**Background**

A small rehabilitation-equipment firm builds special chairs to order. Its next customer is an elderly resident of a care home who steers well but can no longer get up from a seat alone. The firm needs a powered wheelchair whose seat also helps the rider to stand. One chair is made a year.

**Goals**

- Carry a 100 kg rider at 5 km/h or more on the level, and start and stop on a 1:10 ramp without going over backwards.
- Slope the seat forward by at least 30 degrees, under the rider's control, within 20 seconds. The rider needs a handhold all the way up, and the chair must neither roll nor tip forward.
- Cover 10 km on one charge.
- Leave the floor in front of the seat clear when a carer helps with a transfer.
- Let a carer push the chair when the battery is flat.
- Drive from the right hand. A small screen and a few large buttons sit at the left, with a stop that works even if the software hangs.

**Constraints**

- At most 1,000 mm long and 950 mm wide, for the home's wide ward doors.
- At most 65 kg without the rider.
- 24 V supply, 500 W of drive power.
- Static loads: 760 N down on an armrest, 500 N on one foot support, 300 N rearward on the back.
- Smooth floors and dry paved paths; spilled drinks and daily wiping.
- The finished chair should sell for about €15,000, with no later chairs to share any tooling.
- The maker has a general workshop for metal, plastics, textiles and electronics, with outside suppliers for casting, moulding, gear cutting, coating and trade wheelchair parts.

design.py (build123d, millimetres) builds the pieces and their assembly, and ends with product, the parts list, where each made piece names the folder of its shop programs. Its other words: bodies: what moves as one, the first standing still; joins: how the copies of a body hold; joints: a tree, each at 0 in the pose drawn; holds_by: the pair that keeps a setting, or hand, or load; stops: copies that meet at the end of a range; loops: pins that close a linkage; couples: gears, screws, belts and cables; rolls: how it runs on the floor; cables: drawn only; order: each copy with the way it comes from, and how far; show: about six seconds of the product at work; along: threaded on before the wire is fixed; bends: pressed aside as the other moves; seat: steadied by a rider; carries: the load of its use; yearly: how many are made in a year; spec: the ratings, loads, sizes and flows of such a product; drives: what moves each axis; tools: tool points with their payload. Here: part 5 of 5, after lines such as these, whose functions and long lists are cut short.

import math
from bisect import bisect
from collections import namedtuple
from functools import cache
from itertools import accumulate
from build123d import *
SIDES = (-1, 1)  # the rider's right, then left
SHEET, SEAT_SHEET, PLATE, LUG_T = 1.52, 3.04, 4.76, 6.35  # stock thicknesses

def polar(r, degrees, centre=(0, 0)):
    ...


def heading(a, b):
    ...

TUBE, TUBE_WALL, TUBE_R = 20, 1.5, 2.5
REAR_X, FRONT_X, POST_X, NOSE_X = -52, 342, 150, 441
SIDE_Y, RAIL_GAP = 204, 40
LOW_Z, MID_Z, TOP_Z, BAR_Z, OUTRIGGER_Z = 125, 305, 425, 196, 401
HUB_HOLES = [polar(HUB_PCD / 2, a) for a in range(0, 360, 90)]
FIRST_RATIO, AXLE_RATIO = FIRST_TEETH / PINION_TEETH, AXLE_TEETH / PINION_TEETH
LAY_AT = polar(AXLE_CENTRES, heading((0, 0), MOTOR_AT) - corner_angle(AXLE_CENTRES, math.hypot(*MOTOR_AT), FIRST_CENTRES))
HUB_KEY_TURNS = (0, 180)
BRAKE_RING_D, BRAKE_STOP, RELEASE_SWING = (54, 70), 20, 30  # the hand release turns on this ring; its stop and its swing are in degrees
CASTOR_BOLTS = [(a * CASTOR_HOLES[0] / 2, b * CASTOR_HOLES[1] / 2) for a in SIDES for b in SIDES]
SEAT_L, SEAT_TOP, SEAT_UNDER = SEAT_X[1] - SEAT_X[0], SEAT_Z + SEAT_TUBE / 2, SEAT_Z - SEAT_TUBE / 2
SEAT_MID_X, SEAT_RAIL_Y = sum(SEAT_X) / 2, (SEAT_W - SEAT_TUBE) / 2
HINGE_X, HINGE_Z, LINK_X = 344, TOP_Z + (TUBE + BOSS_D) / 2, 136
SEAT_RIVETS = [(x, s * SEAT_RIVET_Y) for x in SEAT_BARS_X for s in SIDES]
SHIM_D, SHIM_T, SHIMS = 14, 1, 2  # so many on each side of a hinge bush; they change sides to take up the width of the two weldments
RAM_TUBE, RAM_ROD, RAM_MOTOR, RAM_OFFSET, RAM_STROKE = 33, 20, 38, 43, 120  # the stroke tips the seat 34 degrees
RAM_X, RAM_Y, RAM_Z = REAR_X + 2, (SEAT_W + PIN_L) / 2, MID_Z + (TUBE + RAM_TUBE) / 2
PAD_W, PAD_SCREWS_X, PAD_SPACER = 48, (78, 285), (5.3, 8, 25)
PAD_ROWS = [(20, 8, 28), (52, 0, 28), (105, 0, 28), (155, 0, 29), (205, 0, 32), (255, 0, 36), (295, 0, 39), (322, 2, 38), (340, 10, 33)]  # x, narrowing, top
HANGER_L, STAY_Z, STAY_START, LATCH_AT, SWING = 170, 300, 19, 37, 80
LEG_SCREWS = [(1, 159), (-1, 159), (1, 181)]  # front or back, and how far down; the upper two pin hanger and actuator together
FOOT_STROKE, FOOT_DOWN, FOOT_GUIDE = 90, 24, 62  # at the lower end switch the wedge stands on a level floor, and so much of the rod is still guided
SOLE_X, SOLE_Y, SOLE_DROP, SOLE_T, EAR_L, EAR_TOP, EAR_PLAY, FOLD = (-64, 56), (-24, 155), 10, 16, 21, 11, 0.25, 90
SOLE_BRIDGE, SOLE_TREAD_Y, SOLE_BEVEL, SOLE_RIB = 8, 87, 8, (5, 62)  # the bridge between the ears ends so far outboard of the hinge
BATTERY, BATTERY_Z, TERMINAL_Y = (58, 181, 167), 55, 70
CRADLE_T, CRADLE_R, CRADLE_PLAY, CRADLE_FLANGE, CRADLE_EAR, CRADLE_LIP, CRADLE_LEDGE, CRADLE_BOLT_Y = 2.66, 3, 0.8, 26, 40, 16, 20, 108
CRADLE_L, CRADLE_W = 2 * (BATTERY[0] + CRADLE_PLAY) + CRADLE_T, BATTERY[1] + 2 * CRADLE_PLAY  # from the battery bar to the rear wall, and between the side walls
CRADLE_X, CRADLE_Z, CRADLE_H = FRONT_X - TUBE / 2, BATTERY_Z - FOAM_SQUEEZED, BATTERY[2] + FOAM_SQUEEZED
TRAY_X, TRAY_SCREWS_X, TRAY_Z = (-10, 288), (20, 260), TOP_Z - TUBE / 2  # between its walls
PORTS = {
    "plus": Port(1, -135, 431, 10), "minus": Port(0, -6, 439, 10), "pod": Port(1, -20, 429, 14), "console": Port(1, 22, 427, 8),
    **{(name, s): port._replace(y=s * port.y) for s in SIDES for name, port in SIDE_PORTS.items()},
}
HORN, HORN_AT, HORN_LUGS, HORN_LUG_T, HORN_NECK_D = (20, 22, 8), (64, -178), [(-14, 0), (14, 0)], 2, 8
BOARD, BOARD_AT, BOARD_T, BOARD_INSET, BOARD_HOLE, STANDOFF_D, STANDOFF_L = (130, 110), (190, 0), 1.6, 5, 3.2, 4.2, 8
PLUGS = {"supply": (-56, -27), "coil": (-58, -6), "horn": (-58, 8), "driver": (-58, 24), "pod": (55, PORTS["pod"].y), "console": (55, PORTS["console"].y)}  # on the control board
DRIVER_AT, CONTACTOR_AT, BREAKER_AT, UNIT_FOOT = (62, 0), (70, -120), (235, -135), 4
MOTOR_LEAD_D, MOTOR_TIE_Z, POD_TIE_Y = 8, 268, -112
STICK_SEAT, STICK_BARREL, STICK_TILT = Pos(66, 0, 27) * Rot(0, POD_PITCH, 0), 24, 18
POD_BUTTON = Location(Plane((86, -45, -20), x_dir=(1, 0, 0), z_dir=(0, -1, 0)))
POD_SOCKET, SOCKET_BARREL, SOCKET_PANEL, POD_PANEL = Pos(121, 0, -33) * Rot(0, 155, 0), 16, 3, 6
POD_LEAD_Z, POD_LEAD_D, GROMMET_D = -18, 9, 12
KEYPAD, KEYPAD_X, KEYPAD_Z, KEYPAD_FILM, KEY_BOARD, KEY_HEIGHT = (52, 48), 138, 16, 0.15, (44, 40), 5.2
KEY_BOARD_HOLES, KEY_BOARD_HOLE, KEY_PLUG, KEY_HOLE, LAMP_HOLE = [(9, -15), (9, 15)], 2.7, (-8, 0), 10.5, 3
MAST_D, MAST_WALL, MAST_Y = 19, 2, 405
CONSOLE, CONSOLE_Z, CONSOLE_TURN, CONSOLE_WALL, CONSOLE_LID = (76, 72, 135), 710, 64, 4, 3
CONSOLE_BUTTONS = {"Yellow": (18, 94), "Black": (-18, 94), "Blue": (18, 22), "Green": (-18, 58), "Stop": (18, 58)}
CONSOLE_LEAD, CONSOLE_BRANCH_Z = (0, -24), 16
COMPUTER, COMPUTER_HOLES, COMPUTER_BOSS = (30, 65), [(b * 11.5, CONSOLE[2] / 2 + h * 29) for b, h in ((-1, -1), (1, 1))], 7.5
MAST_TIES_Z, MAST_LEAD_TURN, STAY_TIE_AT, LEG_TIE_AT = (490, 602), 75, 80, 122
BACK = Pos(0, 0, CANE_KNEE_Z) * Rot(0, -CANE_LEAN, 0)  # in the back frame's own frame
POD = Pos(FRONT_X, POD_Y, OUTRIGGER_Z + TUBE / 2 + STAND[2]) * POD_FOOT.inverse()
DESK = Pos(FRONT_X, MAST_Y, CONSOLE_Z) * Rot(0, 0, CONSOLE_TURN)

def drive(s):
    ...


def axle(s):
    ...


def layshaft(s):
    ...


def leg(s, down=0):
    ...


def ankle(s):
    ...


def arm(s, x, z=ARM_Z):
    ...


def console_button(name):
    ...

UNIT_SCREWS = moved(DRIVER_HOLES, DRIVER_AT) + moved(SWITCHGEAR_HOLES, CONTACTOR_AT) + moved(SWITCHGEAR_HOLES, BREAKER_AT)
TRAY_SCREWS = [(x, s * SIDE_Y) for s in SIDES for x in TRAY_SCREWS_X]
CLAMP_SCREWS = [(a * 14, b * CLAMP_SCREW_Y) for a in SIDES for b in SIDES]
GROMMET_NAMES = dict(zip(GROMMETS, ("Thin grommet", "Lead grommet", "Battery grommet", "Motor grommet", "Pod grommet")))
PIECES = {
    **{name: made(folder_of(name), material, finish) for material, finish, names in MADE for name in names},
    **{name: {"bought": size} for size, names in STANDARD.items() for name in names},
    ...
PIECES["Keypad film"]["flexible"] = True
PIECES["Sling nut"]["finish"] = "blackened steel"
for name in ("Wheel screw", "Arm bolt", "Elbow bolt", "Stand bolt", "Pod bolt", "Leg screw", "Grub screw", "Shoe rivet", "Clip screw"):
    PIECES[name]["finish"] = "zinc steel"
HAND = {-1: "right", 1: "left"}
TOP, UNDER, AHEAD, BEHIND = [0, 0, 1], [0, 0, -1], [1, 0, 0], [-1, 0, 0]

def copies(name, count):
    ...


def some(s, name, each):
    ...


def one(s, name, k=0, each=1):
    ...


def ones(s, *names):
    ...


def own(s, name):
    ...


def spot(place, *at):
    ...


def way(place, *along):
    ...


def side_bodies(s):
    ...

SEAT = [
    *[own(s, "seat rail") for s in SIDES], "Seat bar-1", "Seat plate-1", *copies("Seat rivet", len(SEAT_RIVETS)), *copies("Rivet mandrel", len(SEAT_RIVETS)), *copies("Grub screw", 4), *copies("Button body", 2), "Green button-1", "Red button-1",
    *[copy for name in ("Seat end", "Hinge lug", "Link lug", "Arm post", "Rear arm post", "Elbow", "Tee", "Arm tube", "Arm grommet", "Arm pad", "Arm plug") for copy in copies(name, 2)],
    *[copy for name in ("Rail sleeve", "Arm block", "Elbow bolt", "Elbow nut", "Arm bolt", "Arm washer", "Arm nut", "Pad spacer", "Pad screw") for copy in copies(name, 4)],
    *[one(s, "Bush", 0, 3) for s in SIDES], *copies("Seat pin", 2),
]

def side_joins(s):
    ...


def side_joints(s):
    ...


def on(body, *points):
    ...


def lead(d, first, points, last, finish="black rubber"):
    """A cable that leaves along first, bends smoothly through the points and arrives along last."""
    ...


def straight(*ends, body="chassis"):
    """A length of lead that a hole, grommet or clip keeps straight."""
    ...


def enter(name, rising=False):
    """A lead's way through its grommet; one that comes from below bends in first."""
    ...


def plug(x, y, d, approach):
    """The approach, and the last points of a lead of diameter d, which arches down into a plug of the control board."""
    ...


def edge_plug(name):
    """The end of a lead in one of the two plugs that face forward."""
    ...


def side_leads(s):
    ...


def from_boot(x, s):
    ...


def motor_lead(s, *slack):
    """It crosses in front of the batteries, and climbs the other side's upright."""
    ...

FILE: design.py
RED, FRONT_CELL, REAR_CELL = "red rubber", *[CRADLE_X - (CRADLE_L + CRADLE_T) / 2 - s * BATTERY[0] / 2 for s in SIDES]
BOOT_Y, BOOT_MOUTH, BOOT_Z, STUD_Z, STRIP_Z = TERMINAL_Y - 6, TERMINAL_Y - 30, BATTERY_Z + BATTERY[2] + 9, TRAY_Z + 16, TRAY_Z + 27
LEFTWARD, RIGHTWARD, REAR_STRIP, FRONT_STRIP = [0, 1, 0], [0, -1, 0], DRIVER_AT[0] - 38, DRIVER_AT[0] + 38
(BREAKER_OUT, BREAKER_IN), (CONTACTOR_OUT, CONTACTOR_IN) = [[(x + s * 26, y, STUD_Z) for s in SIDES] for x, y in (BREAKER_AT, CONTACTOR_AT)]
MAST_LEAD = polar((MAST_D + 5) / 2 + 0.5, MAST_LEAD_TURN, (FRONT_X, MAST_Y))
TIED_X = FRONT_X - (TUBE + POD_LEAD_D) / 2 - 0.5
COMPUTER_X = CONSOLE[0] / 2 - CONSOLE_LID - COMPUTER_BOSS - BOARD_T
CONSOLE_BRANCH = spot(DESK, *CONSOLE_LEAD, CONSOLE_BRANCH_Z)  # where the console lead's cores part
CABLES = [
    lead(6, RIGHTWARD, from_boot(FRONT_CELL, 1) + on("chassis", ((FRONT_CELL + REAR_CELL) / 2, 10, BOOT_Z + 3)) + straight((REAR_CELL, BOOT_MOUTH, BOOT_Z), (REAR_CELL, BOOT_Y, BOOT_Z)), LEFTWARD),
    lead(6, LEFTWARD, from_boot(FRONT_CELL, -1) + on("chassis", (302, -14, 262), (304, -50, 320), (310, -118, 372)) + enter("plus", True) + on("chassis", BREAKER_IN), BEHIND, RED),
    lead(6, BEHIND, on("chassis", BREAKER_OUT, CONTACTOR_IN), BEHIND, RED),
    lead(6, BEHIND, on("chassis", CONTACTOR_OUT, (10, -108, 436), (-3, -78, 441), (-2, -48, 442), (REAR_STRIP, -26, STRIP_Z)), AHEAD, RED),
    lead(6, LEFTWARD, from_boot(REAR_CELL, -1) + on("chassis", (215, -8, 255), (110, -6, 335), (0, -6, 378)) + enter("minus", True) + on("chassis", (REAR_STRIP, -6, STRIP_Z)), AHEAD),
    motor_lead(-1, (160, -SIDE_Y, 191), (255, -214, 191), (342, -224, 189), (372, -192, 168), (370, -95, 148), (366, 33, 150), (346, 135, 166), (322, 185, 200)),
    motor_lead(1, (165, SIDE_Y, 186), (265, 186, 158), (338, 152, 143), (356, 45, 130), (357, -72, 127), (346, -140, 146), (320, -185, 195)),
    lead(3, AHEAD, plug(*PLUGS["supply"], 3, on("chassis", (FRONT_STRIP, -24, STRIP_Z))), UNDER),
    lead(3, [-1, 0.6, 0], plug(*PLUGS["supply"], 3, on("chassis", BREAKER_OUT, (180, -112, 436), (146, -84, 442))), UNDER, RED),
    lead(3, AHEAD, plug(*PLUGS["driver"], 3, on("chassis", (FRONT_STRIP, PLUGS["driver"][1], STRIP_Z))), UNDER),
    lead(3, AHEAD, plug(*PLUGS["coil"], 3, on("chassis", (CONTACTOR_AT[0] + 18, CONTACTOR_AT[1] + 12, TRAY_Z + 8), (112, -92, 421), (118, -50, 424), (117, -28, 435))), UNDER),
    lead(3, TOP, plug(*PLUGS["horn"], 3, on("chassis", (*HORN_AT, TRAY_Z + 1), (HORN_AT[0] + 8, HORN_AT[1] + 4, 426), (104, -150, 422), (106, -100, 418), (108, -50, 420), (110, -12, 434))), UNDER),
    lead(POD_LEAD_D, way(POD, -1, 0, 0), straight(spot(POD, 42, 0, POD_LEAD_Z), spot(POD, 0, 0, POD_LEAD_Z)) + on("chassis", (258, -316, 470), (240, -311, 434), (249, -298, 398), (283, -268, 383), (308, -222, 385), (320, -172, 402))
         + straight((TIED_X, POD_TIE_Y - 12, TOP_Z), (TIED_X, -55, TOP_Z)) + enter("pod") + edge_plug("pod"), BEHIND),
    lead(5, UNDER, straight(CONSOLE_BRANCH, spot(DESK, *CONSOLE_LEAD, -12)) + on("chassis", (364, 412, 660), (*MAST_LEAD, MAST_TIES_Z[1] + 8), (*MAST_LEAD, MAST_TIES_Z[1] - 8), (*MAST_LEAD, MAST_TIES_Z[0] + 8), (*MAST_LEAD, MAST_TIES_Z[0] - 8),
         (328, 412, 432), (324, 375, 402), (324, 270, 398), (322, 200, 398), (326, 130, 400), (327, 70, 410), (318, 34, 423)) + enter("console") + edge_plug("console"), BEHIND),
    lead(3, TOP, on("chassis", CONSOLE_BRANCH, spot(DESK, COMPUTER_X - 3.5, 11.5, 48)), way(DESK, 1, 0, 0)),
    lead(3, TOP, on("chassis", CONSOLE_BRANCH, spot(DESK, -1, -8, 42), spot(DESK, -4, 14, 54), spot(console_button("Stop"), 0, 0, -20)), way(DESK, -1, 0, 0), RED),
    lead(4, UNDER, on("chassis", spot(DESK, 0, 0, CONSOLE[2]), spot(DESK, 0, 0, CONSOLE[2] - 12), spot(DESK, COMPUTER_X, 0, 92)), way(DESK, 1, 0, 0)),
    *[lead(2, way(DESK, 1, 0, 0), on("chassis", spot(console_button(name), 0, 0, -20), spot(DESK, COMPUTER_X - 8, -11.5, 52 + 9 * k)), way(DESK, 1, 0, 0)) for k, name in enumerate(("Blue", "Green", "Black", "Yellow"))],
    *[lead(3, way(POD, *leaves), on("chassis", spot(POD * start), *[spot(POD, *at) for at in between], spot(POD, 42, 0, POD_LEAD_Z)), way(POD, -1, 0, 0)) for start, leaves, between in (
        (STICK_SEAT * Pos(0, 0, -26), (0, 0, -1), [(54, 0, -15)]),
        (POD_BUTTON * Pos(0, 0, -20), (0, 1, 0), [(72, -8, -20)]),
        (POD_SOCKET * Pos(0, 0, -15), (-0.4, 0, 0.9), [(98, 0, -13), (70, 2, -21)]),
        (Pos(KEYPAD_X + KEY_PLUG[0], KEY_PLUG[1], KEYPAD_Z - KEY_HEIGHT - BOARD_T - 5), (-1, 0, -0.5), [(100, 6, -8), (70, 6, -18)]),
    )],
    *[cable for s in SIDES for cable in side_leads(s)],
]


def put(names, side=None, travel=30, **more):
    return {"put": [names] if isinstance(names, str) else list(names), **({"from": list(side), "travel": travel} if side else {}), **more}


def group(name, steps, side, travel, **more):
    return [{"group": name, "steps": steps}, put("@" + name, side, travel, **more)]


def ladder_steps(s):
    out, spacers, posts = [0, s, 0], some(s, "Spacer", 3), some(s, "Post", 3)
    return [
        put(one(s, "Lower rail", 0, 2), out), put(spacers[:2], out), put(one(s, "Lower rail", 1, 2), out), put(one(s, "Nose"), AHEAD), put(one(s, "Castor pad"), UNDER),
        put(posts, TOP), put(spacers[2], TOP), put(ones(s, "Middle rail", "Ram rail"), TOP), put(ones(s, "Rear upright", "Front upright"), TOP), put(one(s, "Ram lug"), TOP), put(one(s, "Top rail"), TOP),
        put(one(s, "Hinge boss"), TOP), put(one(s, "Motor plate"), out), put(one(s, "Web"), AHEAD), put(one(s, "Socket"), AHEAD), put(one(s, "Latch lug"), UNDER),
        put(one(s, "Ram sleeve"), out, 35), put(some(s, "Tip cheek", 2), BEHIND),
    ]


def drive_steps(s):
    out, into, name = [0, s, 0], [0, -s, 0], HAND[s]

    def bearing(kind, k=0, each=1):
        return [one(s, f"{kind} bearing {ring_name}", k, each) for ring_name in ("inner", "outer")]

    return [
        *group(f"{name} gearmotor", [
            put(own(s, "gear case")), put(some(s, "Dowel", 2), out, 10), put(ones(s, "Motor stator", "Motor rotor"), into), put(some(s, "Motor screw", 3), out, 50),
            *group(f"{name} gear train", [  # each shaft takes its gear and both bearings on the press; then the two are meshed, and go into the case together
                *group(f"{name} axle", [put(one(s, "Axle")), put(one(s, "Gear key"), way(axle(s), 1, 0, 0), 10), put(one(s, "Axle gear"), out, 80), put(bearing("Lid"), out, 50), put(bearing("Case"), into)], None, 0),
                *group(f"{name} layshaft", [
                    put(one(s, "Layshaft")), put(one(s, "Layshaft key"), way(layshaft(s), 1, 0, 0), 10), put(one(s, "First gear"), into), put(bearing("Layshaft", 0, 2), into), put(bearing("Layshaft", 1, 2), out),
                ], way(drive(s), *polar(1, -s * heading((0, 0), LAY_AT)), 0), 45),
            ], out, 45),
            *group(f"{name} lid", [put(own(s, "gear lid")), put(one(s, "Axle seal"), into)], out, 55),
            put(some(s, "Lid screw", 6), out), put(one(s, "Seal sleeve"), out, 40), *[put(key, way(axle(s), *polar(1, turn), 0), 10) for key, turn in zip(some(s, "Hub key", len(HUB_KEY_TURNS)), HUB_KEY_TURNS)],
        ], out, 150),
        put(some(s, "Case screw", 4), into, 150), put(ones(s, "Brake body", "Brake disc", "Brake lever"), into, 60), put(some(s, "Brake screw", 3), into, 45), put(one(s, "Encoder magnet"), into, 10),
        *group(f"{name} cap", [put(one(s, "Brake cap")), put(one(s, "Encoder"), out, 50), put(some(s, "Encoder screw", 2), out, 50)], into, 55),
        put(some(s, "Cap screw", 4), into, 60), put(one(s, "Hub"), out, 35), put(one(s, "End plate"), out), put(one(s, "Axle bolt"), out),
    ]


def wheel_steps(s):
    out = [0, s, 0]
    return [
        put(ones(s, "Wheel disc", "Tyre"), out, 60), put(some(s, "Wheel screw", len(HUB_HOLES)), out),
        put(ones(s, "Tip sleeve", "Tip wheel"), BEHIND, 45), put(one(s, "Tip bolt"), out, 40), put(one(s, "Tip nut"), [0, -s, 0], 15),
        put(ones(s, "Castor plate", "Castor fork", "Castor core", "Castor tread"), UNDER),
        *[put(bolt, path=[[0, 0, -10.4], [x, y, 0]]) for bolt, (x, y) in zip(some(s, "Castor bolt", 4), CASTOR_BOLTS)],
    ]


def ram_steps(s):
    out, into = [0, s, 0], [0, -s, 0]
    return [
        put(ones(s, "Ram housing", "Ram motor", "Ram end bell", "Ram rod"), path=[[0, 0, 25], [0, s * 200, 0]]),
        put(one(s, "Ram strap"), path=[[55, 0, 0], [0, 0, 60]]), put(one(s, "Ram strap bolt"), out, 50), put(one(s, "Ram strap nut"), path=[[0, -s * 20, 0], [0, 0, 65], [0, -s * 60, 0]]),
        *group(f"{HAND[s]} link", [put(one(s, "Link")), put(some(s, "Bush", 3)[1:], into, 10)], TOP, 25),
        put(one(s, "Ram nut", 0, 2), BEHIND), put(one(s, "Ram nut", 1, 2), AHEAD), put(some(s, "Ram pin", 2), out, 35),
    ]


def hinge_steps(s):
    out, shims = [0, s, 0], some(s, "Hinge shim", 2 * SHIMS)
    return [*[put(shim, AHEAD) for shim in shims[:SHIMS]], *[put(shim, out) for shim in shims[SHIMS:]], put(ones(s, "Hinge pin", "Seat pin"), out)]


def grommets(wall):
    return [f"{name}-{k}" for hole, name in GROMMET_NAMES.items() for k, port in enumerate([port for port in PORTS.values() if port.hole == hole], 1) if port.wall == wall]


def arm_steps(s):
    out, into = [0, s, 0], [0, -s, 0]
    return [
        put(some(s, "Arm block", 2), out), put(ones(s, "Rear arm post", "Arm post"), TOP, 50), put(some(s, "Arm bolt", 2), out, 75), put(some(s, "Arm washer", 2), into, 15), put(some(s, "Arm nut", 2), into, 15),
        *group(f"{HAND[s]} armrest", [put(one(s, "Arm tube")), put(one(s, "Arm plug"), AHEAD), put(one(s, "Tee"), BEHIND, 200), put(one(s, "Arm grommet"), UNDER), put(one(s, "Elbow"), BEHIND), put([one(s, "Button body"), "Green button-1" if s < 0 else "Red button-1"], AHEAD)], TOP, 30),
        put(some(s, "Grub screw", 2), LEFTWARD, 10), put(some(s, "Elbow bolt", 2), into, 45), put(some(s, "Elbow nut", 2), out, 15), put(one(s, "Arm pad"), TOP), put(some(s, "Pad spacer", 2), UNDER), put(some(s, "Pad screw", 2), UNDER, 40),
    ]


def leg_steps(s):
    down, front = way(leg(s), 0, 0, -1), way(leg(s), 1, 0, 0)
    return [
        *group(f"{HAND[s]} leg rest", [
            put(one(s, "Hanger")), put(one(s, "Stay"), BEHIND, 15), put(one(s, "Pivot pin"), UNDER), put(one(s, "Latch nut"), BEHIND), put(one(s, "Stay shoe"), BEHIND), put(one(s, "Shoe rivet"), [0, s, 0]), put(ones(s, "Latch body", "Latch knob"), TOP),
            put(one(s, "Leg block"), down), put(one(s, "Step label"), [0, s, 0], 10), put(ones(s, "Foot actuator body", "Foot actuator rod", "Rod collar"), down, 160), *[put(screw, way(leg(s), side, 0, 0), 15) for screw, (side, _) in zip(some(s, "Leg screw", len(LEG_SCREWS)), LEG_SCREWS)],
            put(one(s, "Knuckle"), down, 35), put(one(s, "Rod pin"), front),
            *group(f"{HAND[s]} footplate", [put(own(s, "footplate")), put(one(s, "Friction washer"), path=[way(leg(s), 6, 0, 0), way(leg(s), 0, 0, 30)]), put(one(s, "Wedge"), down), put(some(s, "Wedge screw", 2), way(leg(s), 0, 0, 1))], down, 40),
            put(one(s, "Ankle bolt"), front, 75), put(one(s, "Ankle nut"), way(leg(s), -1, 0, 0), 15), put(some(s, "Leg tie", 2), in_place="tied"),
        ], TOP, 100),
        put(one(s, "Keeper pin"), UNDER, 45),
    ]


POD_UP, BUTTONS_OUT, LID_OUT, BACK_FRONT = way(POD, 0, 0, 1), way(DESK, -1, 0, 0), way(DESK, 1, 0, 0), way(BACK, 1, 0, 0)
ORDER = [
    put("Tail bar-1"), *ladder_steps(-1), *ladder_steps(1), put("Battery bar-1", BEHIND), put(["Front bar-1", "Rear bar-1"], TOP), put("Pod arm-1", RIGHTWARD), put("Console arm-1", LEFTWARD), put("Mast-1", TOP),
    *[put(sleeve, side, 25) for s in SIDES for sleeve, side in zip(some(s, "Bar sleeve", 5), (BEHIND, BEHIND, TOP, AHEAD, TOP))],
    *[step for s in SIDES for step in (put(some(s, "End cap", 5)[:4], BEHIND, 15), put(some(s, "End cap", 5)[4:], [0, s, 0], 15))], put("End cap-11", LEFTWARD, 15),
    *group("tray", [
        put("Tray-1"), put(copies("Standoff", 4), UNDER, 12), put(grommets(0), BEHIND, 10), put(grommets(1), AHEAD, 10), put("Horn-1", UNDER), put(copies("Horn screw", 2), UNDER, 15),
    ], None, 0, path=[[0, 0, -45], [0, -480, 0]]),
    put(copies("Tray screw", 4), UNDER, 15), *[step for s in SIDES for step in (put(one(s, "Lead clip"), [0, -s, 0]), put(one(s, "Clip screw"), [0, s, 0], 35), put(one(s, "Clip nut"), [0, -s, 0], 15))],
    *[step for steps in (drive_steps, ram_steps, wheel_steps) for s in SIDES for step in steps(s)],
    *group("battery box", [put("Cradle-1"), put(copies("Battery foam", 2), TOP, 180), put("Battery-1", TOP, 180), put("Battery-2", TOP, 180), put(copies("Plus boot", 2) + copies("Minus boot", 2), TOP)], UNDER, 200),
    put(copies("Cradle washer", 2), AHEAD), put(copies("Cradle bolt", 2), AHEAD, 40), put(copies("Cradle nut", 2), BEHIND, 15), put(copies("Battery strap", 2), TOP, 55), put(copies("Strap screw", 2), AHEAD, 15), put(copies("Strap bolt", 2), TOP, 15), put(copies("Strap nut", 2), UNDER, 15),
    put(["Control board-1", "Motor driver-1", "Contactor-1", "Breaker-1"], TOP), put(copies("Board screw", 4) + copies("Unit screw", len(UNIT_SCREWS)), TOP),
    put("Tray cover-1", TOP), put(copies("Cover screw", len(TRAY_SCREWS)), TOP, 15),
    put(copies("Buffer", 2), TOP, 35), put(copies("Buffer screw", 2), UNDER),
    *group("back", [
        put("Back frame-1"), put(copies("Cane sleeve", 4), BEHIND), put(copies("Cane cap", 2), UNDER, 15), put("Back sling-1", along="Back frame-1"), put("Cushion backing-1", BACK_FRONT), put("Cushion-1", BACK_FRONT),
        put(copies("Sling screw", 6), BACK_FRONT, 40), put(copies("Sling nut", 6), way(BACK, -1, 0, 0), 15),
    ], BEHIND, 30),
    put(copies("Back bolt", 4), BEHIND, 55), put(copies("Back nut", 4), AHEAD, 15),
    *group("seat", [
        put("Seat bar-1"), *[put(own(s, "seat rail"), [0, s, 0]) for s in SIDES], put("Seat end-1", BEHIND), put("Seat end-2", AHEAD), put(copies("Hinge lug", 2) + copies("Link lug", 2), UNDER),
        *[put(some(s, "Rail sleeve", 2), [0, s, 0]) for s in SIDES], *[put(one(s, "Bush", 0, 3), [0, -s, 0], 10) for s in SIDES], put("Seat plate-1", TOP), *[put(rivet, TOP, 15) for rivet in zip(copies("Seat rivet", len(SEAT_RIVETS)), copies("Rivet mandrel", len(SEAT_RIVETS)))],
        *arm_steps(-1), *arm_steps(1),
    ], TOP, 40),
    *hinge_steps(-1), *hinge_steps(1), *leg_steps(-1), *leg_steps(1),
    *group("pod", [
        put("Pod base-1"), put("Grommet-1", way(POD, -1, 0, 0)), put("Charging socket-1", way(POD * POD_SOCKET, 0, 0, -1), 50), put("Socket nut-1", way(POD * POD_SOCKET, 0, 0, 1)),
        put(["Power switch-1", "Power button-1"], RIGHTWARD), put("Button nut-1", path=[[0, 22, 0], [0, 0, 40]]), put("Pod stand-1", UNDER), put(copies("Pod washer", 2), TOP, 50), put(copies("Pod bolt", 2), TOP, 50), put(copies("Stand nut", 4)[2:], UNDER, 12),
        *group("pod top", [put("Pod top-1"), put(["Stick base-1", "Stick-1", "Stick boot-1"], TOP), put("Stick nut-1", UNDER), put("Key board-1", way(POD, 0, 0, -1)), put(copies("Key board screw", 2), way(POD, 0, 0, -1)), put("Keypad film-1", POD_UP, 10)], POD_UP, 30),
        put(copies("Pod screw", 4) + copies("Pod nose screw", 2), way(POD, 0, 0, -1), 45),
    ], TOP, 30),
    put(copies("Stand washer", 2), UNDER), put(copies("Stand bolt", 2), UNDER, 40), put(copies("Stand nut", 2), TOP, 12),
    *group("console", [
        put("Console box-1"), put("Console clamp-1", UNDER), put(copies("Clamp screw", len(CLAMP_SCREWS)), UNDER), put(["Stop switch-1", "Stop button-1"], BUTTONS_OUT),
        *[put([f"Wide button body-{k}", cap], BUTTONS_OUT) for k, cap in enumerate(("Yellow button-1", "Black button-1", "Blue button-1", "Wide green button-1"), 1)],
        put(copies("Wide button nut", len(CONSOLE_BUTTONS)), LID_OUT, 80), put(["Monitor case-1", "Monitor glass-1"], TOP), put(copies("Monitor screw", 2), TOP, 20),
        *group("console lid", [put("Console lid-1"), put("Computer-1", BUTTONS_OUT), put(copies("Computer screw", 2), BUTTONS_OUT)], LID_OUT, 30), put(copies("Console screw", 4), LID_OUT),
    ], TOP, 35),
    put("Mast bolt-1", BUTTONS_OUT, 45), put("Mast nut-1", LID_OUT, 15), put(copies("Mast tie", 2) + copies("Frame tie", 3), in_place="tied"),
]


def pair(name, right, left=None):
    return {f"right {name}": right, f"left {name}": right if left is None else left}


product = {
    "name": "Smart elderly-assist wheelchair",
    "yearly": 1,
    "pieces": PIECES,
    "bodies": {"chassis": ["Tail bar-1"], "seat": SEAT, "stick": ["Stick-1"], **side_bodies(-1), **side_bodies(1)},
    "joins": [
        *side_joins(-1), *side_joins(1), ["Mast-1", "Console arm-1", "weld"], ["End cap-11", "Console arm-1", "press"], ["Frame tie-3", "Front bar-1", "tie"],
        *[[standoff, "Tray-1", "press"] for standoff in copies("Standoff", 4)], *[[tie, "Mast-1", "tie"] for tie in copies("Mast tie", 2)],
        *[[rivet, bar, "stake"] for bar, k in (("Seat end-1", 0), ("Seat bar-1", 2), ("Seat end-2", 4)) for rivet in copies("Seat rivet", len(SEAT_RIVETS))[k:k + 2]],
        *[[*rivet, "crimp"] for rivet in zip(copies("Seat rivet", len(SEAT_RIVETS)), copies("Rivet mandrel", len(SEAT_RIVETS)))],
        ["Keypad film-1", "Pod top-1", "glue"], ["Cushion backing-1", "Back sling-1", "sew"], ["Cushion-1", "Cushion backing-1", "sew"],
    ],
    "joints": [
        *side_joints(-1), *side_joints(1),
        {"name": "seat", "type": "hinge", "on": "chassis", "moves": "seat", "at": [HINGE_X, 0, HINGE_Z], "axis": [0, 1, 0]},  # the rams and links tip it from 0 to 34 degrees
        {"name": "stick", "type": "ball", "on": "chassis", "moves": "stick", "at": spot(POD * STICK_SEAT), "axis": TOP, "range": {"tilt": [-STICK_TILT, STICK_TILT], "lean": [-STICK_TILT, STICK_TILT]}, "holds_by": ["Stick-1", "Stick boot-1"]},  # a spring inside the unit centres it
    ],
    "stops": [stop for s in SIDES for stop in (
        *[{"joint": f"{HAND[s]} hanger", "at": end, "between": ones(s, "Stay shoe", "Web")} for end in (0, SWING)],
        *[{"joint": f"{HAND[s]} release", "at": end, "between": ones(s, "Brake lever", "Brake body")} for end in (0, RELEASE_SWING)],
        *[{"joint": f"{HAND[s]} footplate", "at": end, "between": [own(s, "footplate"), one(s, "Knuckle")]} for end in (0, FOLD)],
    )],
    "loops": [{"between": [f"{HAND[s]} link", "seat"], "at": [LINK_X, s * RAM_Y, HINGE_Z], "axis": [0, 1, 0]} for s in SIDES],
    "couples": [couple for s in SIDES for couple in (
        {"follows": f"{HAND[s]} layshaft", "drive": f"{HAND[s]} wheel", "ratio": -AXLE_RATIO, "between": ones(s, "Layshaft", "Axle gear")},
        {"follows": f"{HAND[s]} rotor", "drive": f"{HAND[s]} layshaft", "ratio": -FIRST_RATIO, "between": ones(s, "Motor rotor", "First gear")},
    )],
    "bends": [["Stick boot-1", "Stick-1"]],
    "rolls": {"along": AHEAD, "wheels": [[f"{HAND[s]} wheel", one(s, "Tyre")] for s in SIDES] + [[f"{HAND[s]} castor", one(s, "Castor tread")] for s in SIDES]},
    "drives": [unit_drive for s in SIDES for unit_drive in (
        {"joint": f"{HAND[s]} wheel", "by": ones(s, "Motor stator", "Motor rotor"), "rated": 27, "peak": 60, "speed": 480, "brake": True},
        {"joint": f"{HAND[s]} ram", "by": ones(s, "Ram housing", "Ram rod"), "rated": 1500, "peak": 1800, "speed": 7.5, "brake": True},
        {"joint": f"{HAND[s]} foot", "by": ones(s, "Foot actuator body", "Foot actuator rod"), "rated": 250, "peak": 300, "speed": 6, "brake": True},
    )],
    "tools": [{"on": "Seat plate-1", "at": [SEAT_MID_X, 0, SEAT_TOP + SEAT_SHEET], "payload_kg": 100}],
    "carries": [{"on": ["Seat plate-1"], "newtons": 1000}],
    "seat": "Seat plate-1",
    "cables": CABLES,
    "order": ORDER,
    "show": [
        {"move": {"stick.tilt": 15, "roll": 400}, "seconds": 1.5},
        {"move": {"stick.tilt": 0, **pair("foot", FOOT_DOWN)}, "seconds": 0.8},
        {"move": pair("ram", RAM_STROKE), "seconds": 2},
        {"move": {**pair("ram", 0), **pair("foot", FOOT_DOWN - 36)}, "seconds": 1.5},  # lifted for 6 s
    ],
    "spec": {
        "grams": 56000, "volts": 24, "watts": 500,
        "loads": [
            {"on": "Arm pad-1", "newtons": 760, "way": UNDER, "at": spot(arm(-1, PAD_SCREWS_X[1]), 0, 0, PAD_ROWS[6][2])},  # ISO 7176-8
            {"on": "Right footplate-1", "newtons": 500, "way": UNDER, "at": spot(ankle(-1), -8, SOLE_TREAD_Y, -SOLE_DROP)},  # half the rider; to stand up, the wedges are set on the floor
            {"on": "Back frame-1", "newtons": 300, "way": BEHIND},
        ],
    },
}
